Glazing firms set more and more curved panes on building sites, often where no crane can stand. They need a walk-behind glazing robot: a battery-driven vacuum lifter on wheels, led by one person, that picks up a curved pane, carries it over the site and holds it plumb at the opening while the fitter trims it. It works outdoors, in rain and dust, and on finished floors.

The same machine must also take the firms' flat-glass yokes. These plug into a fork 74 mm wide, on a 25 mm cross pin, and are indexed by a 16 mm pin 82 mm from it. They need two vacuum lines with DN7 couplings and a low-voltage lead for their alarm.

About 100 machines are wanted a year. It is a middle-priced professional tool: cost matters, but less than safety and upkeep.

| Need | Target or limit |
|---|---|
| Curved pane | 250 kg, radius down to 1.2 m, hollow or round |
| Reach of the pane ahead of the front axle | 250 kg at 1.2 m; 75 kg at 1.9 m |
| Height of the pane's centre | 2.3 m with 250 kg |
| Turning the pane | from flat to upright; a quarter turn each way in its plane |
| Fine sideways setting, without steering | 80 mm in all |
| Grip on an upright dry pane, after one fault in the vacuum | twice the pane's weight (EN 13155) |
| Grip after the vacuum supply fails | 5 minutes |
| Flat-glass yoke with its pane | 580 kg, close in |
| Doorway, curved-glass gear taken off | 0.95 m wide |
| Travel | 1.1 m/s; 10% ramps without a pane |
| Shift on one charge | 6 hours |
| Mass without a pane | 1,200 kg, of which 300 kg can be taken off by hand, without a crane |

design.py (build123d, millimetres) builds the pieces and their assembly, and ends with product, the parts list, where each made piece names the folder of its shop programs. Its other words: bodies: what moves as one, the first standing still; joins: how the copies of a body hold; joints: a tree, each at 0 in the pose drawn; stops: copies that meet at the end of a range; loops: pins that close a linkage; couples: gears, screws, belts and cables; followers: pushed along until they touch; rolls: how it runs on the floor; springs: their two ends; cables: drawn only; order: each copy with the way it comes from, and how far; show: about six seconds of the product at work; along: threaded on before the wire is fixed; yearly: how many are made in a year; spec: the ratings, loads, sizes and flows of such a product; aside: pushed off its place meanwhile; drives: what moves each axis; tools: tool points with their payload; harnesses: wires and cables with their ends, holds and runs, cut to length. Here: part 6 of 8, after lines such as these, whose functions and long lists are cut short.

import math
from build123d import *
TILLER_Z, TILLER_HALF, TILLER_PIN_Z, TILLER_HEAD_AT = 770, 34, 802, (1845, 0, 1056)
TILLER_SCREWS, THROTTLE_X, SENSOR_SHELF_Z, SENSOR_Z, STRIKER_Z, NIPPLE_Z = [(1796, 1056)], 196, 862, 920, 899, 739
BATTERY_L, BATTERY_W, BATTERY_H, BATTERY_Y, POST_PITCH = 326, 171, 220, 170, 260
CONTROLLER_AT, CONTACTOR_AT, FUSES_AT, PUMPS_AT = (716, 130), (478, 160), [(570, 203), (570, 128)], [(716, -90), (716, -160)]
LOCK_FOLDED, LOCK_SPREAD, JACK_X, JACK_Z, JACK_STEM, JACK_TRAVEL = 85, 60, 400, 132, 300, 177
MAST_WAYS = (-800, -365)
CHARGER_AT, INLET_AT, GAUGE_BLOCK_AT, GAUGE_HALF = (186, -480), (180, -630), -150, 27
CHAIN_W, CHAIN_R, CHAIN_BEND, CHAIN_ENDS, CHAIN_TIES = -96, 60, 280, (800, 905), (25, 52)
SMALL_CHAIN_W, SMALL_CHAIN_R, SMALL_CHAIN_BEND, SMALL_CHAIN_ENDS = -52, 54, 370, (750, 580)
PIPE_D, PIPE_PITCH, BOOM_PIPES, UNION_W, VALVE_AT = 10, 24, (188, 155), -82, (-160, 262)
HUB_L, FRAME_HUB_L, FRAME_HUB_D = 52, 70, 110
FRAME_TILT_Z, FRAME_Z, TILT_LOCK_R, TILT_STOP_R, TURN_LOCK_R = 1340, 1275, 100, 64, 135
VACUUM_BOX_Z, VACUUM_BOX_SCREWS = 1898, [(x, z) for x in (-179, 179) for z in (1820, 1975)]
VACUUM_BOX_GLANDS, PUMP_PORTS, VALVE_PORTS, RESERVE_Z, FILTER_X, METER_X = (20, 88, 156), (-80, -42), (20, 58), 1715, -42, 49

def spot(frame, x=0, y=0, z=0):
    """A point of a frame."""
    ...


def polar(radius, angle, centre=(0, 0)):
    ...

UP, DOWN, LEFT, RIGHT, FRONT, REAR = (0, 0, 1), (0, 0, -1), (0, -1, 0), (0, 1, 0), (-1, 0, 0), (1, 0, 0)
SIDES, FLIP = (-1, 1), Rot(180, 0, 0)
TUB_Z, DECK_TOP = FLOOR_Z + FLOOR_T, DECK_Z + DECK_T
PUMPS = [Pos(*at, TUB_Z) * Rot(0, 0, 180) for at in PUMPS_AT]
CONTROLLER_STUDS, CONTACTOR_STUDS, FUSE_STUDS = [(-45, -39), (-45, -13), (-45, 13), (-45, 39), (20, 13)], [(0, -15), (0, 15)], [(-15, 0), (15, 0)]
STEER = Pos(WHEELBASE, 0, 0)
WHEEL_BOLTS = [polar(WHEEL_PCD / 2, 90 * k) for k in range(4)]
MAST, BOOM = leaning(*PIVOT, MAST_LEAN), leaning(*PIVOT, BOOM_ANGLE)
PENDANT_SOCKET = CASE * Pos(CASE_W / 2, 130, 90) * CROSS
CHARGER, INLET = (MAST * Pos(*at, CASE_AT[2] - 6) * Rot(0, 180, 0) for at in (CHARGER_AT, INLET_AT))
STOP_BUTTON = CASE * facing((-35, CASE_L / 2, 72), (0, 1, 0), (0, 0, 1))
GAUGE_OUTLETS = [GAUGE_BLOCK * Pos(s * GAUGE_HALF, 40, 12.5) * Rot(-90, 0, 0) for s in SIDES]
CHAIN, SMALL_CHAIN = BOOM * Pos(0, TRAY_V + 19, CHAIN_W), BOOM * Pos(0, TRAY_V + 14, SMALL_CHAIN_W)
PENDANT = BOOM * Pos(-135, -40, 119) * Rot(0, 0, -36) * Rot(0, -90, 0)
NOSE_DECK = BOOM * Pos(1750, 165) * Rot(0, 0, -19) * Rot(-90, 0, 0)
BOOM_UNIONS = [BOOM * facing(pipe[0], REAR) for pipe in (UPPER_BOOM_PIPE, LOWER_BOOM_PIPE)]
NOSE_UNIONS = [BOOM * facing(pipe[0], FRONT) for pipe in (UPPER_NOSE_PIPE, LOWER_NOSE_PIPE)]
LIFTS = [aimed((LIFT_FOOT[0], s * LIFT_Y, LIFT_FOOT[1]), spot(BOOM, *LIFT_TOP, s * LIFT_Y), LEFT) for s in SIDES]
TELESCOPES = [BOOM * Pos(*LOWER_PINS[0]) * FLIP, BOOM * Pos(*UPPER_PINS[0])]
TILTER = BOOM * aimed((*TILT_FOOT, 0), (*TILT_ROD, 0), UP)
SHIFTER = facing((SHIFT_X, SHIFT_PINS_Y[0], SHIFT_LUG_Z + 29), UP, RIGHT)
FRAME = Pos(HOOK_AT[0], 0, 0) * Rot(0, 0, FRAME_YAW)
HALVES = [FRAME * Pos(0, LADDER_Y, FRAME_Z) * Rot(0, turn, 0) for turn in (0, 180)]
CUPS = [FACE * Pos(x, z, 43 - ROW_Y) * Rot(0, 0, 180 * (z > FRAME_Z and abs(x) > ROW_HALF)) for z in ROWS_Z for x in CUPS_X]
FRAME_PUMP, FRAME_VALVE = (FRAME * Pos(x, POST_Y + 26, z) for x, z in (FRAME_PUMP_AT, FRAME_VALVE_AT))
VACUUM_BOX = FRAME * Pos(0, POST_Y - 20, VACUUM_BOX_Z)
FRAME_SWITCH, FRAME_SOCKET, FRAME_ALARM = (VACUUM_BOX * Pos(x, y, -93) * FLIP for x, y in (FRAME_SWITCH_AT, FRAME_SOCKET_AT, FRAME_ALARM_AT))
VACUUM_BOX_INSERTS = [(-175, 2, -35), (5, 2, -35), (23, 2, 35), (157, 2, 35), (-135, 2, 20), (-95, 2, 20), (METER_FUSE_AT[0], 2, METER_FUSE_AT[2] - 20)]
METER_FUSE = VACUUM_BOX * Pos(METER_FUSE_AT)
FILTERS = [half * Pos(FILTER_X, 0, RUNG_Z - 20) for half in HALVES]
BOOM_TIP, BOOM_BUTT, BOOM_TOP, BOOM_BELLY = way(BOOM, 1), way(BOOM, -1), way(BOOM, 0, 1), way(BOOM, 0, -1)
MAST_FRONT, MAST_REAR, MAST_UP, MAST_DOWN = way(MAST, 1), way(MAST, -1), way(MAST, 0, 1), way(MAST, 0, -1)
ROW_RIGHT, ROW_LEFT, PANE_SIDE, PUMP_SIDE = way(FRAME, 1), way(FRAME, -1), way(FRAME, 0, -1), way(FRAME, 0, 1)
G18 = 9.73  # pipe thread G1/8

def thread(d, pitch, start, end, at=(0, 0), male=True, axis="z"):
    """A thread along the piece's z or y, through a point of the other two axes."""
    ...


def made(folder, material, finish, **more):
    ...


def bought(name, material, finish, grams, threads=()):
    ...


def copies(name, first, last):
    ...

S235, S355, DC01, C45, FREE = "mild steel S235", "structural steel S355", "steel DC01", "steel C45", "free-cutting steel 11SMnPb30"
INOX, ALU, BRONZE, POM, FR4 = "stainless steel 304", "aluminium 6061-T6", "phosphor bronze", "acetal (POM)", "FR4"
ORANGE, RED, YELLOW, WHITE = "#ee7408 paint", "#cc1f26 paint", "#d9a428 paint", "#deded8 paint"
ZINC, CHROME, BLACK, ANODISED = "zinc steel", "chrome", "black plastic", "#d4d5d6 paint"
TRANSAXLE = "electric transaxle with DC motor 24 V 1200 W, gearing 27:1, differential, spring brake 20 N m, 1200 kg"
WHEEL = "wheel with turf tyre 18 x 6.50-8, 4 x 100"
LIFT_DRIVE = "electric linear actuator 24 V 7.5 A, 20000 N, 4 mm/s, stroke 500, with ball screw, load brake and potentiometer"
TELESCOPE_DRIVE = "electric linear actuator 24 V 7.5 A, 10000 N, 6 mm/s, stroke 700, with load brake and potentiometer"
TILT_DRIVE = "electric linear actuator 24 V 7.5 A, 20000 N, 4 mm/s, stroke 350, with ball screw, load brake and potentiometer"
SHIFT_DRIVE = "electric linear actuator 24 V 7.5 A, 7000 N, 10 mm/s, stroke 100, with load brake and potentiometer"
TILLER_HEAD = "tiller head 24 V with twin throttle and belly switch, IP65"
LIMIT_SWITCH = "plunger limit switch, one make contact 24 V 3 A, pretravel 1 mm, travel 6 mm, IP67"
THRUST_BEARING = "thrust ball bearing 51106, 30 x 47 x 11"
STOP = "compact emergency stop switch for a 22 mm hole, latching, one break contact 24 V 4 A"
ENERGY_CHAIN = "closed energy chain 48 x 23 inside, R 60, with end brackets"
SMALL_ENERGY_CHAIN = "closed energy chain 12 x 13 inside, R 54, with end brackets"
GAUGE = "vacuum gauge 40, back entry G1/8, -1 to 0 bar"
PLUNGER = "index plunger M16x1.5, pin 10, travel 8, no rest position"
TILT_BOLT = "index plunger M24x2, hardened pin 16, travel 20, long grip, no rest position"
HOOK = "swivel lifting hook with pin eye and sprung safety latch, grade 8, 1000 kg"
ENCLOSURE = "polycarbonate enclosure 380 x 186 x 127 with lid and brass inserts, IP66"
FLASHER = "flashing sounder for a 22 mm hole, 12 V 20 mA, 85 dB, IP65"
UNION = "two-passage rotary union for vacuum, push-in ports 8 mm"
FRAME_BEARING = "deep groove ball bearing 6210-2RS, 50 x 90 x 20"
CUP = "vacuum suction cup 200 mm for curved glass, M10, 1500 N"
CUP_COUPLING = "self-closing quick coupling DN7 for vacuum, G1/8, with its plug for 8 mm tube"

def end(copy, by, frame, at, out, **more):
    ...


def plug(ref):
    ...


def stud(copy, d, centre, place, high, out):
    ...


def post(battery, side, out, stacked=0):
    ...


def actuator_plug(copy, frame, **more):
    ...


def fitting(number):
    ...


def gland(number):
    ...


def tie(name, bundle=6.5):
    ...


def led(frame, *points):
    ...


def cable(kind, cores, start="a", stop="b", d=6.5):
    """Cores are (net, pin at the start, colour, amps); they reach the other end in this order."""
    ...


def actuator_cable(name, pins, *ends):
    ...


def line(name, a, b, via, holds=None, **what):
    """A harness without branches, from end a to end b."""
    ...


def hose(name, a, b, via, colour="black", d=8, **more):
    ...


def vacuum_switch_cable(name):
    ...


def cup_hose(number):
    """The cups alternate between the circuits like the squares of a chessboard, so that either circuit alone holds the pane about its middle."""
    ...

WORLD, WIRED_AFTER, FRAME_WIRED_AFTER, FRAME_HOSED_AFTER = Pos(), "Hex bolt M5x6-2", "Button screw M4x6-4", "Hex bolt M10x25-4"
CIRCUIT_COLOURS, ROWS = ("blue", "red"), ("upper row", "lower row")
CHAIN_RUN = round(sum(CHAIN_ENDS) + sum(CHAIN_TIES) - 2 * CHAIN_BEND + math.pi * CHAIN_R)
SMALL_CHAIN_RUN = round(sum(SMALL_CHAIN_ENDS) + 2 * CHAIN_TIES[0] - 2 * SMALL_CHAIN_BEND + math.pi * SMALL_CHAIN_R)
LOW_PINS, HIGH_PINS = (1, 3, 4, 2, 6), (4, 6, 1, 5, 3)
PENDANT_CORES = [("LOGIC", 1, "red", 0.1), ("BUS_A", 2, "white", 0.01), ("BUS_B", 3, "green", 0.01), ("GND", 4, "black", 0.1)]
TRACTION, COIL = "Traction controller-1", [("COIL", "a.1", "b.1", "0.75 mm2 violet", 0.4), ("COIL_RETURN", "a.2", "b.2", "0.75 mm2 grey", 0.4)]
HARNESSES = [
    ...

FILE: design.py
    line("Standby supply", plug("J7"), stud("Pump fuse holder-1", 5, FUSES_AT[1], FUSE_STUDS[1], 28, LEFT),
         [330, "gland", 480, [782, 62, 340], [750, 78, 282], [660, 80, 262], [590, 72, 235]], {"gland": gland(6)},
         cables=[cable("1x2.5 sheathed cable", [("STANDBY", 1, "red", 6)])]),
    {"name": "Drive motor", "after": WIRED_AFTER,
     "ends": {"motor": end("Drive motor and brake-1", "lead", WORLD, (64, -70, 329), RIGHT),
              "m1": stud(TRACTION, 6, CONTROLLER_AT, CONTROLLER_STUDS[0], 50, FRONT), "m2": stud(TRACTION, 6, CONTROLLER_AT, CONTROLLER_STUDS[1], 50,
                  FRONT),
              "brake": end(TRACTION, "spade 6.3", Pos(CONTROLLER_AT), (-62, -28, 190), FRONT, row=RIGHT, pitch=12)},
     "holds": {"tie": tie("motor", 18), "fork": {"at": (550, 90, 215), "along": REAR}},
     "runs": [{"via": ["motor", 355, [100, -25, 305], [150, 30, 262], [200, 80, 250], [245, 76, 245], "tie", 265, [460, 66, 222], "fork"],
         "cover": "braid"}, ["fork", 115, "m1"], ["fork", 120, "m2"], ["fork", 100, "brake"]],
     "wires": [["M1", "motor.1", "m1.1", "25 mm2 flex black", 62], ["M2", "motor.2", "m2.1", "25 mm2 flex black", 62],
               ["BRAKE", "motor.3", "brake.1", "0.75 mm2 flex brown", 1], ["BRAKE_RETURN", "motor.4", "brake.2", "0.75 mm2 flex blue", 1]]},
    {"name": "Charger leads", "after": WIRED_AFTER,
     "ends": {"a": end("Charger-1", "lead", CHARGER, (40, -92, 24), LEFT), "plus": post(1, 1, (-1, -2, 0), 1), "minus": post(0, -1, (2, 1, 0), 1)},
     "holds": {"tie": tie("charger"), "fork": {"at": (412, -70, 545), "along": FRONT}},
     "runs": [{"via": ["a", 440, [812, -70, 450], [740, -60, 385], "tie", 285, [520, -66, 440], [480, -70, 522], [438, -70, 531], "fork"],
         "cover": "sleeve"},
              ["fork", 440, [320, 0, 554], [300, 180, 536], "plus"], ["fork", 270, [400, -130, 548], [408, -240, 534], "minus"]],
     "wires": [["BAT", "a.1", "plus.1", "2.5 mm2 red", 12], ["GND", "a.2", "minus.1", "2.5 mm2 black", 12]]},
    line("Mains lead", end("Mains plug-1", "lead", INLET, (-42, -10, 26), FRONT), end("Charger-1", "lead", CHARGER, (-50, -70, 24), FRONT),
         [165, *led(INLET, (-95, 35, 25))],
         cables=[cable("2x1 mains cable", [("L", 1, "brown", 1.6), ("N", 2, "blue", 1.6)])]),
    line("Traction control", plug("J11"), end(TRACTION, "Deutsch 4", Pos(*CONTROLLER_AT, TUB_Z), (-5, -30, 50), UP, row=REAR),
        [110, "gland", 310, [718, 52, 380], [711, 64, 325], [711, 98, 285]], {"gland": gland(4)},
         cables=[cable("4x0.5 cable", [("ARMED", 1, "red", 0.4), ("SPEED", 2, "white", 0.01), ("REVERSE", 3, "green", 0.01),
             ("GND", 4, "black", 0.4)])]),
    line("Stop button", plug("J14"), end("Emergency stop body-1", "ferrule", STOP_BUTTON, (0, 0, -47), DOWN, row=MAST_FRONT, pitch=8), [60],
         wires=[["CONTROL", "a.1", "b.1", "0.5 mm2 red", 0.6], ["ARMED", "a.2", "b.2", "0.5 mm2 orange", 0.6]]),
    line("Left lift", plug("J1"), actuator_plug("Lift actuator housing-1", LIFTS[0]),
        [150, "gland", 680, [745, 40, 405], [680, 0, 430], [625, -15, 660], [616, -65, 755]], {"gland": gland(7)},
         cables=[actuator_cable("LEFT", LOW_PINS)]),
    line("Right lift", plug("J2"), actuator_plug("Lift actuator housing-2", LIFTS[1]),
        [150, "gland", 590, [705, 58, 435], [655, 45, 480], [620, 18, 660], [616, 65, 755]], {"gland": gland(8)},
         cables=[actuator_cable("RIGHT", LOW_PINS)]),
    line("Side shift", plug("J3"), actuator_plug("Shift actuator housing-1", SHIFTER),
         [150, "gland", 730, [790, 58, 310], [740, 57, 255], [560, 57, 255], "tie", 365, [245, 78, 266], [170, 100, 265], [112, 115, 330],
             [116, 120, 400]], {"gland": gland(5), "tie": tie("shift")},
         cables=[actuator_cable("SHIFT", LOW_PINS)]),
    line("Pumps", plug("J8"), end("Vacuum pump-1", "lead", PUMPS[0], (10, -12, 78), FRONT), [105, "gland", 335, [765, -30, 390], [768, -60, 330], [770, -80, 290]],
        {"gland": gland(3)},
         cables=[cable("2x1 cable", [("PUMP", 1, "brown", 4), ("GND", 2, "blue", 4)])]),
    line("Second pump", end("Vacuum pump-1", "lead", PUMPS[0], (10, 16, 78), FRONT), end("Vacuum pump-2", "lead", PUMPS[1], (10, 0, 78), FRONT),
        [115, [745, -133, 244]],
         cables=[cable("2x1 cable", [("PUMP", 1, "brown", 2), ("GND", 2, "blue", 2)])]),
    line("Tiller", plug("J9"), end("Tiller head-1", "Deutsch 4", Pos(TILLER_HEAD_AT), (-73, -15, 0), FRONT, row=RIGHT),
         [110, "gland", 740, *led(MAST, (90, MAST_WAYS[0] + 4, 23), (-45, -700, 0), (-45, -420, -5), (-90, MAST_WAYS[1], -5)), "beam", 325,
             [1290, -58, 742], [1365, -45, 745], "low", 390, [1520, -22, 825], [1600, -22, 935], "high", 78],
         {"gland": gland(1), "beam": tie("beam"), "low": tie("tiller low"), "high": tie("tiller high")},
         cables=[cable("4x0.5 flex cable", [("+5V", 1, "red", 0.02), ("THROTTLE", 2, "white", 0.01), ("BELLY", 3, "green", 0.01),
             ("GND", 4, "black", 0.02)])]),
    line("Overload switch", plug("J10"), end("Overload switch-1", "lead", STEER, (0, 21, SENSOR_Z + 30), RIGHT),
         [110, "gland", 825, *led(MAST, (90, MAST_WAYS[0] - 4, 23), (-52, -710, 10), (-45, -420, 5), (-90, MAST_WAYS[1], 5)), "tie", 225,
             [1295, 70, 858], [1317, 78, 920]], {"gland": gland(2), "tie": tie("shelf")},
         cables=[cable("2x0.75 cable", [("ARMED", 1, "brown", 0.1), ("STABLE", 2, "blue", 0.1)])]),
    line("Pendant socket", plug("J13"), end("Pendant socket-1", "lead", PENDANT_SOCKET, (0, 0, -10), DOWN), [90],
         wires=[[net, f"a.{pin}", f"b.{pin}", f"0.34 mm2 {colour}", amps] for net, pin, colour, amps in PENDANT_CORES]),
    # The lead is coiled, and draws out to 4 m, so that the fitter works the boom from beside the pane; it is drawn plain
    line("Pendant", end("Pendant socket-1", "M12 4", PENDANT_SOCKET, (0, 0, 9), UP, row=MAST_UP, exit=RIGHT),
         end("Pendant-1", "lead", PENDANT, (0, -115, 16), LEFT),
         [860, *led(MAST, (275, -410, 115), (225, -425, 135), (20, -405, 120), (-90, -330, 105))],
         cables=[cable("grey 4x0.5 coiled flex cable, twisted pairs", PENDANT_CORES)]),
    # Tied along the outer boom first; the rest is led on once the stages and the chains are on. No plug passes a chain:
    # the cables are drawn through bare, and their contacts are crimped and pushed into the housings on the robot.
    {"name": "Boom", "after": "Pendant-1",
     "ends": {**{ref: plug(ref) for ref in ("J4", "J5", "J6", "J12")},
              "lower": actuator_plug("Telescope actuator housing-1", TELESCOPES[0]), "upper": actuator_plug("Telescope actuator housing-2",
                  TELESCOPES[1], fitted_in_place=True),
              "tilt": actuator_plug("Tilt actuator housing-1", TILTER, fitted_in_place=True),
              "yoke": end("Junction box-1", "lead", NOSE_DECK, (-28, 18, 20), FRONT, after=WIRED_AFTER, fitted_in_place=True),
              **{f"union{k}": end(f"Pipe union-{k}", "fitting", place, (0, 0, 34), UP, after=WIRED_AFTER) for k,
                  place in enumerate(BOOM_UNIONS + NOSE_UNIONS, 1)}},
     "holds": {**{f"gland{k}": gland(k) for k in range(9, 13)}, "join": {"at": spot(MAST, 170, -255, -22), "along": MAST_UP},
               "cheek": tie("cheek", 15.6), "low": tie("boom low", 13.5), "high": tie("boom high", 13.5), "tray": tie("tray",
                   17.5), "bracket": tie("bracket", 17.5),
               "small": tie("small tray"), "nose": tie("nose"), "deck": tie("nose deck"),
               "anchor": {"by": "Small chain end-1", "at": spot(SMALL_CHAIN, SMALL_CHAIN_ENDS[1] + CHAIN_TIES[0], 2 * SMALL_CHAIN_R),
                   "along": BOOM_BUTT, "after": WIRED_AFTER}},
     "runs": [["J4", 145, "gland9", 110, "join"], ["J5", 145, "gland10", 97, "join"], ["J6", 145, "gland11", 97, "join"],
         ["J12", 145, "gland12", 110, "join"],
              ["join", 520, *led(BOOM, (125, -150, -45), (108, 0, -50), (100, 75, -50), (150, 97, -48)), "cheek", 362,
                  *led(BOOM, (380, 97, -58), (470, 122, -76)), "low", 218, "high"],
              ["cheek", 355, *led(BOOM, (400, 85, -40), (452, 30, -30)), "lower"],
              ["high", 285, *led(BOOM, (880, 150, -84), (900, 225, -96)), "tray"],
              ["high", 280, *led(BOOM, (860, 160, -70), (865, 240, -66)), "small"],
              ["union1", 170, *led(BOOM, (862, 222, -92)), "tray"], ["union2", 225, *led(BOOM, (880, 205, -104)), "tray"],
              {"via": ["tray", CHAIN_RUN, *led(CHAIN, (CHAIN_BEND - CHAIN_R, CHAIN_R, 0)), "bracket"], "chain": True, "in": "Energy chain-1"},
              {"via": ["small", SMALL_CHAIN_RUN, *led(SMALL_CHAIN, (SMALL_CHAIN_BEND - SMALL_CHAIN_R, SMALL_CHAIN_R, 0)), "anchor"], "chain": True,
                  "in": "Small energy chain-1"},
              ["anchor", 98, *led(BOOM, (640, 360, -26)), "upper"],
              ["bracket", 115, "union3"], ["bracket", 125, "union4"],
              ["bracket", 355, *led(BOOM, (1130, 430, -70), (1195, 465, -35)), "tilt"],
              ["bracket", 310, "nose", 460, *led(BOOM, (1430, 345, -62), (1530, 330, -45), (1580, 255, -18)), "deck", 96, "yoke"]],
     "cables": [actuator_cable("LOWER", HIGH_PINS, "J4", "lower"), actuator_cable("UPPER", HIGH_PINS, "J5", "upper"),
         actuator_cable("TILT", HIGH_PINS, "J6", "tilt"),
                cable("3x0.75 chain cable", [("LOGIC", 1, "red", 0.2), ("YOKE", 2, "white", 0.01), ("GND", 3, "black", 0.2)], "J12", "yoke"),
                {"kind": "red PU hose", "d": 8, "from": "union1", "to": "union3"}, {"kind": "blue PU hose", "d": 8, "from": "union2",
                    "to": "union4"}]},
    *[hose(f"Pump hose {k + 1}", end(f"Vacuum pump-{k + 1}", "fitting", PUMPS[k], (66, 0, 60), REAR), fitting(k + 1),
           [length, [612, y, 252], [670, y, 280], [800, -125 - 12 * k, 255], [842, -95, 226 - 10 * k], [845, -55, 226 - 10 * k],
               *led(MAST, (55, -900, -20 + 12 * k), (45, -580, w), (-15, -200, w))], after="Mains plug-1")
      for k, (length, y, w) in enumerate(((1280, -110, -GAUGE_HALF), (1305, -150, GAUGE_HALF)))],
    *[hose(f"Valve hose {k + 1}", end(f"Hose end-{k + 1}", "fitting", GAUGE_OUTLETS[k], (0, 0, 36), UP),
           end("Release valve-1", "fitting", BOOM * Pos(VALVE_AT), (*polar(50, 237, (-93, 0)), s * 15), (*polar(1, 237), 0)),
           [450, *led(BOOM, (-150, 40, s * 30), (-270, 85, s * 25), (-305, 160, s * 18))], d=12) for k, s in enumerate(SIDES)],
    line("Frame battery", end("Frame battery-1", "spade 4.8", VACUUM_BOX, (-40, 36, 5), UP, row=PUMP_SIDE, pitch=30),
        end("Frame switch unit-1", "lead", VACUUM_BOX, (30, 36, 58), FRONT), [95],
         wires=[["+12V", "a.1", "b.1", "2.5 mm2 flex red", 6], ["0V", "a.2", "b.2", "2.5 mm2 flex black", 6]], after=FRAME_WIRED_AFTER),
    line("Frame main switch", end("Frame switch unit-1", "lead", VACUUM_BOX, (62, 56, 0), DOWN),
        end("Frame main switch-1", "spade 6.3", FRAME_SWITCH, (-9.5, 0, -24), DOWN, row=ROW_RIGHT, pitch=9.5), [78],
         wires=[["FUSED", "a.1", "b.1", "1.5 mm2 flex red", 6], ["SWITCHED", "a.2", "b.2", "1.5 mm2 flex orange", 6]], after=FRAME_WIRED_AFTER),
    line("Frame charging", end("Frame switch unit-1", "lead", VACUUM_BOX, (116, 56, 0), DOWN),
        end("Charging socket-1", "ferrule", FRAME_SOCKET, (-3, 0, -16), DOWN, row=ROW_RIGHT, pitch=6), [88],
         wires=[["CHARGE", "a.1", "b.1", "0.75 mm2 flex red", 1], ["0V", "a.2", "b.2", "0.75 mm2 flex black", 1]], after=FRAME_WIRED_AFTER),
    line("Frame alarm", end("Frame switch unit-1", "lead", VACUUM_BOX, (30, 50, 15), FRONT),
        end("Frame alarm-1", "ferrule", FRAME_ALARM, (-4, 0, -34), DOWN, row=ROW_RIGHT, pitch=8), [105, *led(VACUUM_BOX, (5, 80, 0))],
         wires=[["ALARM", "a.1", "b.1", "0.5 mm2 flex red", 0.02], ["0V", "a.2", "b.2", "0.5 mm2 flex black", 0.02]], after=FRAME_WIRED_AFTER),
    line("Meter fuse feed", end("Frame switch unit-1", "lead", VACUUM_BOX, (30, 16, 62), FRONT),
        end("Meter fuse block-1", "ferrule", METER_FUSE, (12, 10, 6), REAR, row=DOWN, pitch=12), [95],
         wires=[["SWITCHED", "a.1", "b.1", "1.5 mm2 flex orange", 0.02], ["0V", "a.2", "b.2", "1.5 mm2 flex black", 0.02]], after=FRAME_WIRED_AFTER),
    line("Battery meter", end("Meter fuse block-1", "ferrule", METER_FUSE, (-12, 10, 6), FRONT, row=DOWN, pitch=12),
        end("Battery meter-1", "JST XH 2", VACUUM_BOX, (METER_X, 113, 30), LEFT, row=UP), [260, *led(VACUUM_BOX, (-105, 55, 62), (-20, 85, 55))],
         wires=[["METER", "a.1", "b.1", "0.25 mm2 flex red", 0.02], ["0V", "a.2", "b.2", "0.25 mm2 flex black", 0.02]], after="Battery meter-1"),
    *[line(copy.replace("-", " "), end("Frame switch unit-1", "ferrule", VACUUM_BOX, (x, 50, 0), DOWN, row=ROW_RIGHT, pitch=5),
        end(copy, "lead", frame, at, UP), [100, "gland", length], {"gland": gland(number)}, cables=[lead], after=FRAME_WIRED_AFTER)
      for number, copy, lead, length, x, frame, at in (
          (15, "Frame pump-1", cable("grey 2x1.5 cable", [("FRAME_PUMP", 1, "red", 6), ("0V", 2, "black", 6)]), 175, 40, FRAME_PUMP, (85, 41, 38)),
          (16, "Vacuum switch-1", vacuum_switch_cable("RED"), 62, 84, FRAME_VALVE, (-34, VALVE_PORTS[0], 126)),
          (17, "Vacuum switch-2", vacuum_switch_cable("BLUE"), 62, 136, FRAME_VALVE, (34, VALVE_PORTS[0], 126)))],
    # Pump, check valve and reserve lie ahead of the hand valve, which vents only the cups
    *[harness for k, (s, colour) in enumerate(zip(SIDES, ("red", "blue"))) for harness in (
        hose(f"Frame pump hose {k + 1}", end(f"Check valve-{k + 1}", "fitting", FRAME_PUMP, (PUMP_PORTS[k], 36, 139), UP),
            end("Frame valve-1", "fitting", FRAME_VALVE, (-62, 56, 48 - 10 * s), FRONT),
             [280 - 15 * s, *led(FRAME, (-95 + 12 * s, 122, 1775 - 7 * s), (-10 - 10 * s, 130, 1695 - 10 * s))], "yellow", after=FRAME_HOSED_AFTER),
        hose(f"Reserve hose {k + 1}", fitting(3 + k), end("Frame valve-1", "fitting", FRAME_VALVE, (-62, 16, 48 - 10 * s), FRONT),
             [(245, 300)[k], *led(FRAME, (-25 + 45 * s, 42, 1712), (-25 + 15 * s, 70, 1680))], "yellow", after=FRAME_HOSED_AFTER),
        hose(f"Union hose {k + 1}", end("Frame valve-1", "fitting", FRAME_VALVE, (s * 34, 50, -70), DOWN),
            end("Rotary union housing-1", "fitting", FRAME * Pos(0, FRAME_HUB_L + 56, FRAME_Z) * Rot(0, 90 * k, 0), (0, 0, 21), UP),
             ([280, *led(FRAME, (50, 150, 1420))], [355, *led(FRAME, (95, 175, 1440), (80, 150, 1300))])[k], colour, after=FRAME_HOSED_AFTER))],
    *[harness for k, colour in enumerate(CIRCUIT_COLOURS) for harness in (
        hose(f"Filter hose {k + 1}", end("Rotary union shaft-1", "fitting", HALVES[k], (6, -10, 0), LEFT),
             end(f"Vacuum filter-{k + 1}", "fitting", FILTERS[k], (0, 0, -58), DOWN),
             [305, *led(HALVES[k], (45, -48, 5), (78, -34, -30), (40, -26, -58), (-20, -14, -45))], colour, after=FRAME_HOSED_AFTER),
        hose(f"Manifold hose {k + 1}", end(f"Vacuum filter-{k + 1}", "fitting", FILTERS[k], (0, 0, 48), UP), fitting(5 + k),
             [(255, 300)[k], *led(HALVES[k], (-30, -15, 185), (0, -34, 202), (32, -36, 172), (0, -30, 142))], colour, after=FRAME_HOSED_AFTER))],
    *[cup_hose(number) for number in range(1, len(CUPS) + 1)],
]

product = {
    "name": "Glazing robot with telescopic boom and hanging vacuum frame",
    "yearly": 100,

    # Every screw that has no lock nut is set with medium thread lock, and every pipe thread with sealant
    "pieces": {
        "Tub floor": made("tub_floor", S235, ORANGE),
        "Mast": made("mast", S355, ORANGE),
        "Pivot sleeve": made("pivot_sleeve", S355, ORANGE),
        "Mast cap": made("mast_cap", S235, ORANGE),
        "Spine": made("spine", S355, ORANGE),
        "Bulkhead": made("bulkhead", S355, ORANGE),
        "Tub wall": made("tub_wall", S235, ORANGE),
        "Deck tab": made("deck_tab", S235, ORANGE),
        "Shift guide plate": made("shift_guide_plate", S355, ORANGE),
        "Shift anchor": made("shift_anchor", S355, ORANGE),
        "Shift bridge": made("shift_bridge", S355, ORANGE),
        "Lower stabiliser lug": made("lower_stabiliser_lug", S355, ORANGE),
        "Stabiliser stop": made("stabiliser_stop", S355, ORANGE),
        "Upper stabiliser lug": made("upper_stabiliser_lug", S355, ORANGE),
        "Battery tray": made("battery_tray", S235, ORANGE),
        "Battery box": made("battery_box", S235, ORANGE),
        "Battery box back": made("battery_box_back", S235, ORANGE),
        "Lift beam": made("lift_beam", S355, ORANGE),
        "Lift beam cap": made("lift_beam_cap", S235, ORANGE),
        "Lift foot lug": made("lift_foot_lug", S355, ORANGE),
        "Rear beam": made("rear_beam", S355, ORANGE),
        "Lifting eye plate": made("lifting_eye_plate", S355, ORANGE),
        "Steering tube": made("steering_tube", S355, ORANGE),
        "Steering peg": made("steering_peg", S355, ORANGE),
        "Weight rod": made("weight_rod", S355, ORANGE),
        "Weight collar": made("weight_collar", S235, ORANGE),
        "Charger plate": made("charger_plate", S235, ORANGE),
        "Sensor shelf": made("sensor_shelf", S235, ORANGE),
        "Sensor web": made("sensor_web", S235, ORANGE),
        "Sensor plate": made("sensor_plate", S235, ORANGE),
        "Tie bridge": made("tie_bridge", S235, ORANGE),
        "Shift shaft": made("shift_shaft", C45, CHROME),
        "Carrier plate": made("carrier_plate", S355, ORANGE),
        "Saddle plate": made("saddle_plate", S355, ORANGE),
        "Shift lug": made("shift_lug", S355, ORANGE),
        "End washer": made("end_washer", S355, ZINC),
        "Hood": made("hood", S235, ORANGE),
        "Hood side": made("hood_side", S235, ORANGE),
        "Fender": made("fender", S235, ORANGE),
        "Hood boss": made("hood_boss", S235, ORANGE),
        "Tiller block": made("tiller_block", S235, ORANGE),
        "Tiller plate": made("tiller_plate", S235, ORANGE),
        "Tiller strip": made("tiller_strip", S235, ORANGE),
        "Steering spindle": made("steering_spindle", S355, ZINC),
        "Steering stop plate": made("steering_stop_plate", S355, ZINC),
        "Steering post": made("steering_post", S355, ZINC),
        "Rear axle": made("rear_axle", S355, ZINC),
        "Spring seat": made("spring_seat", C45, ZINC),
        "Overload spring": made("overload_spring", "spring steel", "blackened steel"),
        "Steering collar": made("steering_collar", S355, ZINC),
        "Rear hub": made("rear_hub", S355, ZINC),
        "Hub spacer": made("hub_spacer", S235, ZINC),
        "Axle washer": made("axle_washer", C45, ZINC),
        "Stabiliser arm": made("stabiliser_arm", S355, ORANGE),
        "Stabiliser sleeve": made("stabiliser_sleeve", S355, ORANGE),
        "Stabiliser end": made("stabiliser_end", S355, ORANGE),
        "Jack nut": made("jack_nut", S355, ORANGE, threads=[thread(16, 2, -5, 51, male=False)]),
        "Lock pin": made("lock_pin", C45, ZINC),
        "Jack plate": made("jack_plate", S235, ORANGE),
        "Stabiliser roller": made("stabiliser_roller", POM, "white plastic"),
        "Battery clamp": made("battery_clamp", POM, "white plastic"),
        "Control box": made("control_box", DC01, WHITE),
        "Control board": made("control_board", FR4, "green"),
        "Lid pillar": made("lid_pillar", ALU, "aluminium"),
        "Gauge block": made("gauge_block", ALU, ORANGE),
        "Outer boom": made("outer_boom", S355, ORANGE),
        "Boom end plate": made("boom_end_plate", S235, ORANGE),
        "Cheek packer": made("cheek_packer", S355, ORANGE),
        "Boom cheek": made("boom_cheek", S355, ORANGE),
        "Long spacer": made("long_spacer", S355, ORANGE),
        "Outer collar": made("outer_collar", S355, ORANGE),
        "Outer sill": made("outer_sill", S355, ORANGE),
        "Lift bridge": made("lift_bridge", S355, ORANGE),
        "Bridge web": made("bridge_web", S355, ORANGE),
        "Lift top lug": made("lift_top_lug", S355, ORANGE),
        "Tray foot": made("tray_foot", S235, ORANGE),
        "Chain tray": made("chain_tray", S235, ORANGE),
        "Pendant arm": made("pendant_arm", S235, ORANGE),
        "Pendant holder": made("pendant_holder", S235, ORANGE),
        "Pipe bracket": made("pipe_bracket", S235, ORANGE),
        "Upper boom pipe": made("upper_boom_pipe", S235, ORANGE),
        "Lower boom pipe": made("lower_boom_pipe", S235, ORANGE),
        "Tail bracket": made("tail_bracket", S235, ORANGE),
        "Boom pin": made("boom_pin", S355, ZINC),
        "Pin keeper": made("pin_keeper", S235, ZINC),
        "Middle boom": made("middle_boom", S355, ORANGE),
        "Middle sill": made("middle_sill", S355, ORANGE),
        "Middle collar": made("middle_collar", S355, ORANGE),
        "Slide button": made("slide_button", POM, "white plastic"),
        "Pad peg": made("pad_peg", POM, "white plastic"),
        "Mouth peg": made("mouth_peg", POM, "white plastic"),
        "Peg cover": made("peg_cover", S235, ORANGE),
        "Wide load pad": made("wide_load_pad", POM, "white plastic"),
        "Slide pad": made("slide_pad", POM, "white plastic"),
        "Pad shim": made("pad_shim", INOX, "stainless steel"),
        "Button shim": made("button_shim", INOX, "stainless steel"),
        "Actuator strap": made("actuator_strap", S235, ZINC),
        "Lower crosshead": made("lower_crosshead", S355, ZINC),
        "Chain anchor clamp": made("chain_anchor_clamp", S235, ZINC),
        "Trunnion block": made("trunnion_block", ALU, "aluminium"),
        "Trunnion cap": made("trunnion_cap", S235, ZINC),
        "Inner boom": made("inner_boom", S355, ORANGE),
        "Nose web": made("nose_web", S355, ORANGE),
        "Nose plate": made("nose_plate", S355, ORANGE),
        "Tilt foot clevis": made("tilt_foot_clevis", S355, ORANGE),
        "Rocker lug": made("rocker_lug", S355, ORANGE),
        "Fork plate": made("fork_plate", S355, ORANGE),
        "Fork boss": made("fork_boss", S355, ORANGE),
        "Nose deck": made("nose_deck", S235, ORANGE),
        "Chain bracket": made("chain_bracket", S235, ORANGE),
        "Narrow load pad": made("narrow_load_pad", POM, "white plastic"),
        "Upper crosshead": made("upper_crosshead", S355, ZINC),
        "Rocker": made("rocker", S355, ZINC),
        "Head face plate": made("head_face_plate", S355, ZINC),
        "Swivel hub": made("swivel_hub", S355, ZINC),
        "Head tube": made("head_tube", S355, ZINC),
        "Head lug": made("head_lug", S355, ZINC),
        "Stay lug": made("stay_lug", S355, ZINC),
        "Swivel bush": made("swivel_bush", BRONZE, "bronze"),
        "Head spindle": made("head_spindle", S355, ZINC),
        "Index disc": made("index_disc", S355, ZINC),
        "Yoke plate": made("yoke_plate", S355, ZINC),
        "Spindle washer": made("spindle_washer", S235, ZINC),
        "Tilt pin": made("tilt_pin", C45, ZINC),
        "Pin cap": made("pin_cap", FREE, ZINC),
        "Head lock collar": made("head_lock_collar", FREE, ZINC),
        "Link tie": made("link_tie", S355, ZINC),
        "Arched link": made("arched_link", S355, ZINC),
        "Link spacer": made("link_spacer", S235, ZINC),
        "Tilt crosshead": made("tilt_crosshead", S355, ZINC),
        "Clamp stand": made("clamp_stand", ALU, "aluminium"),
        "Upper nose pipe": made("upper_nose_pipe", INOX, "stainless steel"),
        "Lower nose pipe": made("lower_nose_pipe", INOX, "stainless steel"),
        "Control box lid": made("control_box_lid", DC01, WHITE),
        "Battery lid": made("battery_lid", S235, ORANGE),
        "Deck cover": made("deck_cover", S235, ORANGE),
        "Cable hood": made("cable_hood", S235, "black paint"),
        "Weight": made("weight", S235, RED),
        "Hanger top bar": made("hanger_top_bar", S355, YELLOW),
        "Hanger post": made("hanger_post", S235, YELLOW),
        "Post cap": made("post_cap", S235, YELLOW),
        "Reserve port": made("reserve_port", S235, YELLOW),
        "Hanger bottom bar": made("hanger_bottom_bar", S355, YELLOW),
        "Hanger leg": made("hanger_leg", S355, YELLOW),
        "Locking leg": made("locking_leg", S355, YELLOW),
        "Bail stub": made("bail_stub", S355, YELLOW),
        "Bail": made("bail", S355, YELLOW),
        "Bail gusset": made("bail_gusset", S355, YELLOW),
        "Stay arm": made("stay_arm", S355, YELLOW),
        "Stay cheek": made("stay_cheek", S355, ZINC),
        "Stay tie": made("stay_tie", S235, ZINC),
        "Worm lug": made("worm_lug", S355, YELLOW),
        "Worm lug packer": made("worm_lug_packer", S235, YELLOW),
        "Hanger gusset": made("hanger_gusset", S235, YELLOW),
        "Hanger strap": made("hanger_strap", S235, YELLOW),
        "Pump plate": made("pump_plate", S235, YELLOW),
        "Hanger guard": made("hanger_guard", S235, YELLOW),
        "Frame battery strap": made("frame_battery_strap", S235, ZINC),
        "Frame battery stop": made("frame_battery_stop", S235, ZINC),
        "Swivel plate": made("swivel_plate", S355, ZINC),
        "Frame hub": made("frame_hub", S355, ZINC),
        "Frame spacer": made("frame_spacer", S235, ZINC),
        "Turn stop": made("turn_stop", S355, ZINC),
        "Tilt quadrant": made("tilt_quadrant", S355, ZINC),
        "Hub plate": made("hub_plate", S355, ZINC),
        "Tilt stop": made("tilt_stop", S355, ZINC),
        "Tilt sector": made("tilt_sector", S355, ZINC),
        "Tilt worm": made("tilt_worm", BRONZE, "bronze"),
        "Worm shaft": made("worm_shaft", C45, ZINC),
        "Turn lock collar": made("turn_lock_collar", FREE, ZINC),
        "Rotation disc": made("rotation_disc", S355, ZINC),
        "Frame spindle": made("frame_spindle", S355, ZINC),
        "Ladder rung": made("ladder_rung", S355, ZINC),
        "Ladder upright": made("ladder_upright", S235, ZINC),
        "Ladder strut": made("ladder_strut", S235, ZINC),
        "Hose guide": made("hose_guide", S235, ZINC),
        "Handle post": made("handle_post", S235, ZINC),
        "Handle pad": made("handle_pad", S235, ZINC),
        "Manifold foot": made("manifold_foot", S235, ZINC),
        "Manifold prop": made("manifold_prop", S235, ZINC),
        "Spindle cover": made("spindle_cover", S235, ZINC),
        "Frame washer": made("frame_washer", S235, ZINC),
        "Manifold": made("manifold", ALU, "aluminium"),
        "Row tube": made("row_tube", S235, ZINC),
        "Row flange": made("row_flange", S235, ZINC),
        "Arm flange": made("arm_flange", S235, ZINC),
        "Row journal": made("row_journal", ALU, "aluminium"),
        "Row bearing": made("row_bearing", S355, "black paint"),
        "Hose bridge": made("hose_bridge", S235, ZINC),
        "Sleeve arm": made("sleeve_arm", S355, "black paint"),
        "Row sleeve": made("row_sleeve", S235, "black paint"),
        "Row arm": made("row_arm", S235, ZINC),
        "Cup holder": made("cup_holder", ALU, "aluminium"),
        "Hook spacer": made("hook_spacer", S235, ZINC),
        "Small weld nut": bought("hexagon weld nut M5, DIN 929", "steel", ORANGE, 2, [thread(5, 0.8, 0, 4, male=False)]),
        "Mast grommet": bought("rubber grommet 23 for a hole of 28 in 6 mm plate", "rubber EPDM", "black rubber", 6),
        "Shift actuator housing": bought(SHIFT_DRIVE, "steel and PA6", BLACK, 3600),
        "Shift actuator tube": bought(SHIFT_DRIVE, "aluminium", ANODISED, 400),
        "Shift actuator rod": bought(SHIFT_DRIVE, "stainless steel", CHROME, 500),
        "Transaxle housing": bought(TRANSAXLE, "aluminium and steel", "aluminium", 16000),
        "Drive motor and brake": bought(TRANSAXLE, "steel", "black paint", 13000),
        "Half shaft": bought(TRANSAXLE, "steel", ZINC, 2500, [thread(12, 1.75, 0, -14, at, male=False) for at in WHEEL_BOLTS]),
        "Rim": bought(WHEEL, "steel", "#c9ccd2 paint", 2600),
        "Tyre": bought(WHEEL, "rubber", "black rubber", 4200),
        "Wrapped bush 50x40": bought("wrapped composite bush 50 x 55 x 40", "steel with bronze and PTFE lining", "tin-plated steel", 125),
        "Lower steering seal": bought("shaft seal 50 x 72 x 8, DIN 3760 AS", "rubber NBR", "black rubber", 35),
        "Upper steering seal": bought("shaft seal 30 x 37 x 4", "rubber NBR", "black rubber", 4),
        "Grease nipple": bought("grease nipple M6, DIN 71412 A, straight", "steel", ZINC, 3, [thread(6, 1, 0, -5.5)]),
        "Thrust bearing shaft washer": bought(THRUST_BEARING, "bearing steel 100Cr6", "ground steel", 26),
        "Thrust bearing balls": bought(THRUST_BEARING, "bearing steel 100Cr6", "bright steel", 17),
        "Thrust bearing housing washer": bought(THRUST_BEARING, "bearing steel 100Cr6", "ground steel", 26),
        "Tiller pin": bought("spring pin 10 x 80, heavy, ISO 8752", "spring steel", "blackened steel", 30),
        "Tiller head": bought(TILLER_HEAD, "PA6", "#3a3d40 plastic", 1100,
            [thread(8, 1.25, s * 34, s * 18, (x - TILLER_HEAD_AT[0], 0), male=False, axis="y") for x, z in TILLER_SCREWS for s in SIDES]),
        "Tiller grip": bought(TILLER_HEAD, "PA6", "black rubber", 300),
        "Throttle": bought(TILLER_HEAD, "PA6", "#f2701d plastic", 40),
        "Belly button": bought(TILLER_HEAD, "PA6", "#a3202a plastic", 60),
        "Tiller button": bought(TILLER_HEAD, "PA6", "#f2701d plastic", 5),
        "Overload switch": bought(LIMIT_SWITCH, "PA6", "#2c3a58 plastic", 140),
        "Overload switch plunger": bought(LIMIT_SWITCH, "stainless steel", "stainless steel", 10),
        "Hub bearing outer ring": {"bought": "BEARING 6005"},
        "Hub bearing inner ring": {"bought": "BEARING 6005"},
        "Hub cap": bought("hub grease cap 47", "steel", ZINC, 35),
        "Traction controller": bought("traction controller 24 V 200 A for a brushed motor, with brake output, IP65", "aluminium", "black paint",
            900),
        "Contactor": bought("sealed main contactor 24 V 150 A with coil suppressor", "steel and PA6", BLACK, 420),
        "Fuse holder": bought("strip fuse holder with a 40 A fuse, 32 V, M5 studs", "PA6", BLACK, 60),
        "Pump fuse holder": bought("strip fuse holder with a 15 A fuse, 32 V, M5 studs", "PA6", BLACK, 60),
        "Vacuum pump": bought("diaphragm vacuum pump 24 V 2 A, 28 l/min, with check valve and vacuum switch", "aluminium", "aluminium", 1500),
        "Grommet": bought("rubber grommet 20 for a hole of 28 in 3 mm sheet", "rubber EPDM", "black rubber", 5),
        "Isolator": bought("battery isolator switch with 90 A breaker, 48 V, screw terminals", "PA6", BLACK, 260),
        "Battery": bought("sealed lead battery 12 V 120 Ah, M8 terminals", "lead and ABS", "dark grey plastic", 32000,
            [thread(8, 1.25, BATTERY_H + 3, BATTERY_H - 12, (0, s * POST_PITCH / 2), male=False) for s in SIDES]),
        "Battery rod": {"bought": "ROD M8x252"},
        "Board standoff": {"bought": "STANDOFF M4x10"},
        "Cable gland": bought("nylon cable gland M16 x 1.5, tightened on 6.5 mm", "PA6", "grey plastic", 8, [thread(16, 1.5, 0, -8)]),
        "Pendant socket": bought("M12 panel socket, 4 poles, M16 x 1.5, with leads, IP67", "brass", "nickel", 18, [thread(16, 1.5, 0, -10)]),
        "Gland nut": bought("lock nut M16 x 1.5 for a cable gland", "PA6", "grey plastic", 2, [thread(16, 1.5, 0, 4, male=False)]),
        "Emergency stop body": bought(STOP, "PA6", "yellow plastic", 42, [thread(22, 1.5, -0.5, -13)]),
        "Emergency stop button": bought(STOP, "PA6", "red plastic", 14),
        "Emergency stop nut": bought(STOP, "PA6", "grey plastic", 4, [thread(22, 1.5, 0, 6, male=False)]),
        "Charger": bought("battery charger 230 V to 24 V 12 A, IP65, double insulated, with fused leads", "aluminium", "#1f74c4 paint", 1500),
        "Mains plug": bought("CEE wall inlet 230 V 16 A with its coupler, IP44", "PA6", "#2a72c0 plastic", 330),
        "Hose fitting": bought("push-in pneumatic fitting G1/8, 8 mm tube, straight, 10 bar", "brass", "nickel", 16, [thread(G18, 0.907, 0, -6)]),
        "Hose end": bought("swivel hose end G1/8 with crimped sleeve, for a hose of 12 mm", "steel", ZINC, 45, [thread(G18, 0.907, 0, -6)]),
        "Vacuum gauge": bought(GAUGE, "stainless steel 304", "chrome", 90, [thread(G18, 0.907, 0, -6)]),
        "Lift actuator housing": bought(LIFT_DRIVE, "steel and PA6", BLACK, 3600),
        "Lift actuator tube": bought(LIFT_DRIVE, "aluminium", ANODISED, 2100),
        "Lift actuator rod": bought(LIFT_DRIVE, "stainless steel", CHROME, 1300),
        "Release valve": bought("twin 3/2 hand slide valve for vacuum with safety catch, 10 mm compression ports", "brass", "nickel", 700),
        "Pipe union": bought("cutting-ring union, 10 mm pipe to 8 mm hose", "steel", ZINC, 60),
        "Pendant": bought("hand control with 12 keys and holding magnet, serial bus, IP66", "ABS", "light grey plastic", 300),
        "Telescope actuator housing": bought(TELESCOPE_DRIVE, "steel and PA6", BLACK, 3600),
        "Telescope actuator tube": bought(TELESCOPE_DRIVE, "aluminium", ANODISED, 2600),
        "Trunnion actuator tube": bought(TELESCOPE_DRIVE, "aluminium", ANODISED, 2550),
        "Actuator end cap": bought(TELESCOPE_DRIVE, "PA6", BLACK, 15),
        "Telescope actuator rod": bought(TELESCOPE_DRIVE, "stainless steel", CHROME, 1700),
        "Telescope foot bolt": bought("hexagon bolt M12 x 165, 10.9, ISO 4014", "steel", ZINC, 160, [thread(12, 1.75, -135, -165)]),
        "Junction box": bought("junction box 56 x 64 x 48, IP66, for the yoke's socket", "PC", "light grey plastic", 90),
        "Thin thrust washer": bought("composite thrust washer 16.2 x 30 x 1", "steel with bronze and PTFE lining", "tin-plated steel", 4),
        "Thrust washer": bought("composite thrust washer 16.2 x 30 x 1.5", "steel with bronze and PTFE lining", "tin-plated steel", 7),
        "Index plunger body": bought(PLUNGER, "steel", ZINC, 35, [thread(16, 1.5, -1, -26)]),
        "Index plunger pin": bought(PLUNGER, "steel", BLACK, 40),
        "Tilt bolt body": bought(TILT_BOLT, "steel", ZINC, 75, [thread(24, 2, -1, -28)]),
        "Tilt bolt pin": bought(TILT_BOLT, "steel", ZINC, 260),
        "Tilt crank": bought("steel crank handle, radius 140, bore 16 with cross hole 5, revolving grip", "steel", "blackened steel", 420),
        "Worm pin": bought("spring pin 5 x 28, heavy, ISO 8752", "spring steel", "blackened steel", 3),
        "Tilt actuator housing": bought(TILT_DRIVE, "steel and PA6", BLACK, 3600),
        "Tilt actuator tube": bought(TILT_DRIVE, "aluminium", ANODISED, 1500),
        "Tilt actuator rod": bought(TILT_DRIVE, "stainless steel", CHROME, 1000),
        "Pipe clamp half": bought("half of a twin pipe clamp 10 mm, DIN 3015-3", "aluminium", "aluminium", 30),
        "Quick coupling": bought("self-sealing quick coupling DN7 with cutting ring for 10 mm pipe", "brass", "brass", 110),
        "Energy chain": bought(ENERGY_CHAIN, "PA6", BLACK, 1100, [thread(5, 0.8, -16, -11.5, (CHAIN_ENDS[0] - 12, 0), male=False, axis="y")]),
        "Chain end": bought(ENERGY_CHAIN, "PA6", BLACK, 30),
        "Small energy chain": bought(SMALL_ENERGY_CHAIN, "PA6", BLACK, 150,
            [thread(5, 0.8, -11, -6.5, (SMALL_CHAIN_ENDS[0] - 12, 0), male=False, axis="y")]),
        "Small chain end": bought(SMALL_ENERGY_CHAIN, "PA6", BLACK, 10),
        "Lid gasket": bought("self-adhesive closed-cell EPDM foam tape 8 x 3", "EPDM foam rubber", "black rubber", 5),
        "Thumb screw": bought("knurled thumb screw M5 x 10, with collar, head 20 x 11.5", "steel", "black zinc steel", 16, [thread(5, 0.8, 0, -10)]),
        "Weld nut": bought("hexagon weld nut M10, DIN 929", "steel", "blackened steel", 10, [thread(10, 1.5, 0, 8, male=False)]),
        "Yoke handle": bought("cylindrical handle 28 x 195 with M10 stud", "PA6", BLACK, 170, [thread(10, 1.5, 0, -12)]),
        "Jack foot": bought("levelling foot M16 x 300, fixed plate 80", "steel", ZINC, 690, [thread(16, 2, 14, JACK_STEM + 7)]),
        "Star knob": bought("star knob 63, M16 blind thread, DIN 6336", "PA6", BLACK, 70, [thread(16, 2, 0, 15, male=False)]),
        "Tube plug": bought("ribbed plug for square tube 30 x 30 x 3", "LDPE", BLACK, 5),
        "Frame pump": bought("twin-head diaphragm vacuum pump 12 V 6 A, 2 x 28 l/min", "aluminium", "aluminium", 2900,
            [thread(G18, 0.907, 75, 67, (x, 36), male=False) for x in PUMP_PORTS]),
        "Frame valve": bought("two-circuit 3/2 hand valve, suction and release, with safety catch, reserve and gauge ports", "aluminium",
            "light grey paint", 1300,
            [thread(G18, 0.907, 70, 62, (s * 34, y), male=False) for s in SIDES for y in VALVE_PORTS]),
        "Check valve": bought("vacuum check valve with filter, G1/8 to 8 mm tube", "brass", "nickel", 70, [thread(G18, 0.907, 0, -6)]),
        "Vacuum switch": bought("vacuum switch G1/8, two contacts 2 A: pump at -0.75 bar, alarm at -0.68 bar", "brass", "nickel", 80,
            [thread(G18, 0.907, 0, -6)]),
        "Frame gauge": bought("vacuum gauge 63, bottom entry G1/8, -1 to 0 bar", "steel", "black paint", 130, [thread(G18, 0.907, 0, -6)]),
        "Vacuum box": bought(ENCLOSURE, "PC", "light grey plastic", 900,
            [thread(6, 1, 0, 10, (x, z - VACUUM_BOX_Z), male=False, axis="y") for x,
            z in VACUUM_BOX_SCREWS] + [thread(4, 0.7, 6, 1, (x, z), male=False, axis="y") for x, _,
            z in VACUUM_BOX_INSERTS] + [thread(5, 0.8, 105, 91, (x, z - VACUUM_BOX_Z), male=False, axis="y") for x, z in VACUUM_BOX_SCREWS]),
        "Charging socket": bought("two-pole panel socket M16 x 1.5 with screw cap, 5 A, IP67", "PA6", BLACK, 12, [thread(16, 1.5, 0, -10)]),
        "Frame main switch": bought("vehicle toggle switch for a 12 mm hole, one make contact 12 V 20 A", "brass and thermoset plastic", BLACK, 26,
            [thread(12, 1, -3.5, 8)]),
        "Switch boot": bought("sealing boot with moulded-in nut M12 x 1 for a toggle switch, IP67", "brass and neoprene", "black rubber", 6,
            [thread(12, 1, 0, 8.5, male=False)]),
        "Frame alarm": bought(FLASHER, "PC", "red plastic", 22, [thread(22, 1.5, -0.5, -13)]),
        "Frame alarm nut": bought(FLASHER, "PA6", BLACK, 4, [thread(22, 1.5, 0, 6, male=False)]),
        "Battery meter": bought("battery charge indicator 12 V, ten LEDs, self-adhesive bezel, IP65", "ABS", BLACK, 25),
        "Meter fuse block": bought("two-pole fused terminal block, 2.5 mm2, with a 1 A fuse 5 x 20", "PA6", "white plastic", 14),
        "Frame battery": bought("sealed lead battery 12 V 7 Ah", "lead and ABS", BLACK, 2300),
        "Frame switch unit": bought("pump control 12 V with 1 A charge regulator, 15 A breaker, pump relay, vacuum and battery alarm", "ABS",
            "dark grey plastic", 450),
        "Vacuum box lid": bought(ENCLOSURE, "PC", "light grey plastic", 450),
        "Frame bearing outer ring": bought(FRAME_BEARING, "bearing steel 100Cr6", "ground steel", 300),
        "Frame bearing inner ring": bought(FRAME_BEARING, "bearing steel 100Cr6", "ground steel", 160),
        "Vacuum filter": bought("in-line vacuum filter 30 with ribbed stem 11, push-in ports 8 mm", "PA6", "white plastic", 25),
        "Port plug": bought("blanking plug G1/8 with hexagon socket and sealing ring", "brass", "nickel", 7, [thread(G18, 0.907, 0, -6)]),
        "Cup coupling": bought(CUP_COUPLING, "brass", "nickel", 70, [thread(G18, 0.907, 0, -6)]),
        "Coupling plug": bought(CUP_COUPLING, "brass and POM", BLACK, 14),
        "Frame nut": bought("self-locking shaft nut M40 x 1.5", "steel", ZINC, 120, [thread(40, 1.5, 0, 12, male=False)]),
        "Rotary union shaft": bought(UNION, "brass", "nickel", 380),
        "Rotary union housing": bought(UNION, "brass", "brass", 260),
        "Set screw M6x12": {"bought": "ISO4026 M6x12"},
        "Bow handle": bought("bow handle 120, for M6 screws", "PA6", BLACK, 60),
        "Suction cup plate": bought(CUP, "aluminium", "aluminium", 420, [thread(10, 1.5, 0, 14, male=False)]),
        "Suction cup": bought(CUP, "rubber EPDM", "#2b2c2e rubber", 330),
        "Hook eye": bought(HOOK, "steel", RED, 250),
        "Hook": bought(HOOK, "steel", RED, 350),
        "Hook latch": bought(HOOK, "steel", ZINC, 5),
        "Wrapped bush 40x20": bought("wrapped composite bush 40 x 44 x 20", "steel with bronze and PTFE lining", "tin-plated steel", 40),
        "Wrapped bush 30x30": bought("wrapped composite bush 30 x 34 x 30", "steel with bronze and PTFE lining", "tin-plated steel", 45),
        "Hex bolt M12x25": {"bought": "ISO4017 M12x25"},
        "Shoulder screw 12x40": bought("shoulder screw 12 x 40, M10, ISO 7379, 12.9, zinc flake", "alloy steel", ZINC, 59,
            [thread(10, 1.5, -40, -56)]),
        "Hex bolt M10x30": {"bought": "ISO4017 M10x30"},
        "Button screw M8x25": {"bought": "ISO7380 M8x25"},
        "Hex bolt M12x20": {"bought": "ISO4017 M12x20"},
        "Button screw M8x20": {"bought": "ISO7380 M8x20"},
        "Jam nut M8": {"bought": "ISO4035 M8"},
        "Hex bolt M8x30": {"bought": "ISO4017 M8x30"},
        "Button screw M5x10": {"bought": "ISO7380 M5x10"},
        "Lock nut M16": {"bought": "ISO7040 M16"},
        "Shoulder screw 20x60": bought("shoulder screw 20 x 60, M16, ISO 7379, 12.9, zinc flake", "alloy steel", ZINC, 256,
            [thread(16, 2, -60, -82)]),
        "Jam nut M16": {"bought": "ISO4035 M16"},
        "Shoulder screw 16x70": bought("shoulder screw 16 x 70, M12, ISO 7379, 12.9, zinc flake", "alloy steel", ZINC, 166,
            [thread(12, 1.75, -70, -88)]),
        "Button screw M5x12": {"bought": "ISO7380 M5x12"},
        "Lock nut M8": {"bought": "ISO7040 M8"},
        "Hex bolt M8x12": {"bought": "ISO4017 M8x12"},
        "Button screw M4x8": {"bought": "ISO7380 M4x8"},
        "Button screw M4x16": {"bought": "ISO7380 M4x16"},
        "Cap screw M6x30": {"bought": "ISO4762 M6x30"},
        "Hex bolt M8x16": {"bought": "ISO4017 M8x16"},
        "Lock nut M10": {"bought": "ISO7040 M10"},
        "Shoulder screw 12x50": bought("shoulder screw 12 x 50, M10, ISO 7379, 12.9, zinc flake", "alloy steel", ZINC, 68,
            [thread(10, 1.5, -50, -66)]),
        "Hex bolt M6x10": {"bought": "ISO4017 M6x10"},
        "Button screw M6x8": {"bought": "ISO7380 M6x8"},
        "Button screw M6x14": {"bought": "ISO7380 M6x14"},
        "Lock nut M12": {"bought": "ISO7040 M12"},
        "Button screw M5x8": {"bought": "ISO7380 M5x8"},
        "Shoulder screw 12x120": bought("shoulder screw 12 x 120, M10, ISO 7379, 12.9, zinc flake", "alloy steel", ZINC, 130,
            [thread(10, 1.5, -120, -136)]),
        "Button screw M6x18": {"bought": "ISO7380 M6x18"},
        "Shoulder screw 12x16": bought("shoulder screw 12 x 16, M10, ISO 7379, 12.9, zinc flake", "alloy steel", ZINC, 38,
            [thread(10, 1.5, -16, -32)]),
        "Shoulder screw 12x25": bought("shoulder screw 12 x 25, M10, ISO 7379, 12.9, zinc flake", "alloy steel", ZINC, 46,
            [thread(10, 1.5, -25, -41)]),
        "Stay pin": bought("ball lock pin 12 x 25 with knob, self-locking", "stainless steel", "stainless steel", 70),
        "Wrapped bush 25x20": bought("wrapped composite bush 25 x 28 x 20", "steel with bronze and PTFE lining", "tin-plated steel", 19),
        "Wrapped bush 16x8": bought("wrapped composite bush 16 x 18 x 8", "steel with bronze and PTFE lining", "tin-plated steel", 3),
        "Shoulder screw 12x100": bought("shoulder screw 12 x 100, M10, ISO 7379, 12.9, zinc flake", "alloy steel", ZINC, 112,
            [thread(10, 1.5, -100, -116)]),
        "Jam nut M12": {"bought": "ISO4035 M12"},
        "Shoulder screw 16x12": bought("shoulder screw 16 x 12, M12, ISO 7379, 12.9, zinc flake", "alloy steel", ZINC, 74,
            [thread(12, 1.75, -12, -30)]),
        "Hex bolt M16x30": {"bought": "ISO4017 M16x30"},
        "Countersunk screw M10x25": {"bought": "ISO10642 M10x25"},
        "Shoulder screw 16x100": bought("shoulder screw 16 x 100, M12, ISO 7379, 12.9, zinc flake", "alloy steel", ZINC, 213,
            [thread(12, 1.75, -100, -118)]),
        "Shoulder screw 16x120": bought("shoulder screw 16 x 120, M12, ISO 7379, 12.9, zinc flake", "alloy steel", ZINC, 245,
            [thread(12, 1.75, -120, -138)]),
        "Hex bolt M6x70": {"bought": "ISO4017 M6x70"},
        "Hex bolt M6x35": {"bought": "ISO4017 M6x35"},
        "Hex bolt M5x6": {"bought": "ISO4017 M5x6"},
        "Button screw M6x10": {"bought": "ISO7380 M6x10"},
        "Button screw M12x30": bought("socket button head screw M12 x 30, 10.9, ISO 7380", "steel", ZINC, 34, [thread(12, 1.75, 0, -30)]),
        "Button screw M4x6": {"bought": "ISO7380 M4x6"},
        "Button screw M5x30": {"bought": "ISO7380 M5x30"},
        "Shoulder screw 16x35": bought("shoulder screw 16 x 35, M12, ISO 7379, 12.9, zinc flake", "alloy steel", ZINC, 111,
            [thread(12, 1.75, -35, -53)]),
        "Hex bolt M10x45": {"bought": "ISO4017 M10x45"},
        "Cap screw M6x25": {"bought": "ISO4762 M6x25"},
        "Cap screw M6x35": {"bought": "ISO4762 M6x35"},
        "Hex bolt M10x80": {"bought": "ISO4017 M10x80"},
        "Cap screw M6x20": {"bought": "ISO4762 M6x20"},
        "Washer M8": {"bought": "ISO7089 M8"},
        "Hex bolt M8x25": {"bought": "ISO4017 M8x25"},
        "Hex bolt M10x25": {"bought": "ISO4017 M10x25"},
        "Shoulder screw 16x90": bought("shoulder screw 16 x 90, M12, ISO 7379, 12.9, zinc flake", "alloy steel", ZINC, 198,
            [thread(12, 1.75, -90, -108)]),
    },
    "bodies": {
        "chassis": ["Tub floor-1"],
        "carrier": ["Shift bridge-2", "Shift shaft-1", "Shift shaft-2", "Shift actuator housing-1", "Shift actuator tube-1", "Carrier plate-1",
            "Carrier plate-2", "Saddle plate-1", "Saddle plate-2", "Shift lug-1", *copies("End washer", 1, 4), *copies("Hex bolt M12x25", 1, 4),
            "Shoulder screw 12x40-1", "Transaxle housing-1", "Drive motor and brake-1", *copies("Hex bolt M10x30", 1, 4), "Hood-1", "Hood side-1",
            "Hood side-2", "Fender-1", "Fender-2", *copies("Hood boss", 1, 4), *copies("Button screw M8x25", 1, 4)],
        "left front wheel": ["Half shaft-1", "Rim-1", "Tyre-1", *copies("Hex bolt M12x20", 1, 4)],
        "right front wheel": ["Half shaft-2", "Rim-2", "Tyre-2", *copies("Hex bolt M12x20", 5, 8)],
        "spring seat": ["Spring seat-1", "Thrust bearing housing washer-1", "Thrust bearing balls-1"],
        "steering": ["Tie bridge-7", "Tie bridge-8", "Steering collar-1", "Tiller block-1", "Tiller plate-1", "Tiller plate-2", "Tiller strip-1",
            "Steering spindle-1", "Steering stop plate-1", "Steering post-1", "Rear axle-1", "Thrust bearing shaft washer-1", "Tiller pin-1",
            "Tiller head-1", "Tiller grip-1", "Tiller grip-2", "Throttle-1", "Throttle-2", "Belly button-1", "Tiller button-1", "Tiller button-2",
            "Button screw M8x20-1", "Button screw M8x20-2", "Jam nut M8-1", "Hex bolt M8x30-1", *copies("Hub bearing inner ring", 1, 4),
            "Hub spacer-1", "Hub spacer-2", "Axle washer-1", "Axle washer-2", "Lock nut M16-1", "Lock nut M16-2"],
        "switch plunger": ["Overload switch plunger-1"],
        "left rear wheel": ["Rim-3", "Tyre-3", *copies("Hex bolt M12x20", 9, 12), "Rear hub-1", "Hub bearing outer ring-1",
            "Hub bearing outer ring-2", "Hub cap-1"],
        "right rear wheel": ["Rim-4", "Tyre-4", *copies("Hex bolt M12x20", 13, 16), "Rear hub-2", "Hub bearing outer ring-3",
            "Hub bearing outer ring-4", "Hub cap-2"],
        "left stabiliser": ["Stabiliser arm-1", "Stabiliser sleeve-1", "Stabiliser end-1", "Jack nut-1", "Jack plate-1", "Shoulder screw 16x70-1"],
        "right stabiliser": ["Stabiliser arm-2", "Stabiliser sleeve-2", "Stabiliser end-2", "Jack nut-2", "Jack plate-2", "Shoulder screw 16x70-2"],
        "left lock pin": ["Lock pin-1"],
        "right lock pin": ["Lock pin-2"],
        "left inner roller": ["Stabiliser roller-1"],
        "left outer roller": ["Stabiliser roller-2"],
        "right inner roller": ["Stabiliser roller-3"],
        "right outer roller": ["Stabiliser roller-4"],
        "stop button": ["Emergency stop button-1"],
        "boom": [*copies("Tie bridge", 9, 13), "Button screw M5x10-19", "Button screw M5x10-20", "Outer boom-1", "Boom end plate-1", "Cheek packer-1",
            "Cheek packer-2", "Boom cheek-1", "Boom cheek-2", "Long spacer-1", "Long spacer-2", "Outer collar-1", "Outer collar-2", "Outer sill-1",
            "Lift bridge-1", *copies("Bridge web", 1, 4), *copies("Lift top lug", 1, 4), "Tray foot-1", "Chain tray-1", "Pendant arm-1",
            "Pendant holder-1", "Pipe bracket-1", "Upper boom pipe-1", "Lower boom pipe-1", "Boom pin-1", "Pin keeper-1", "Hex bolt M8x16-1",
            "Lock nut M10-3", "Lock nut M10-4", "Shoulder screw 12x50-3", "Shoulder screw 12x50-4", "Release valve-1", "Pipe union-1", "Pipe union-2",
            "Pendant-1", "Wide load pad-2", "Mouth peg-1", "Mouth peg-2", *copies("Slide pad", 1, 3), *copies("Pad shim", 1, 3),
            "Hex bolt M6x10-1", "Hex bolt M6x10-2", "Peg cover-1", "Button screw M6x8-1", "Button screw M6x8-2", *copies("Button screw M6x14", 1, 4),
            "Telescope actuator housing-1", "Telescope actuator tube-1", "Actuator end cap-1", "Tail bracket-1",
            "Telescope foot bolt-1", "Lock nut M12-1", "Actuator strap-1", "Button screw M5x8-1", "Button screw M5x8-2", "Energy chain-1",
            "Small energy chain-1", "Hex bolt M5x6-1", "Hex bolt M5x6-2"],
        "left lift actuator": ["Lift actuator housing-1", "Lift actuator tube-1"],
        "right lift actuator": ["Lift actuator housing-2", "Lift actuator tube-2"],
        "left lift rod": ["Lift actuator rod-1"],
        "right lift rod": ["Lift actuator rod-2"],
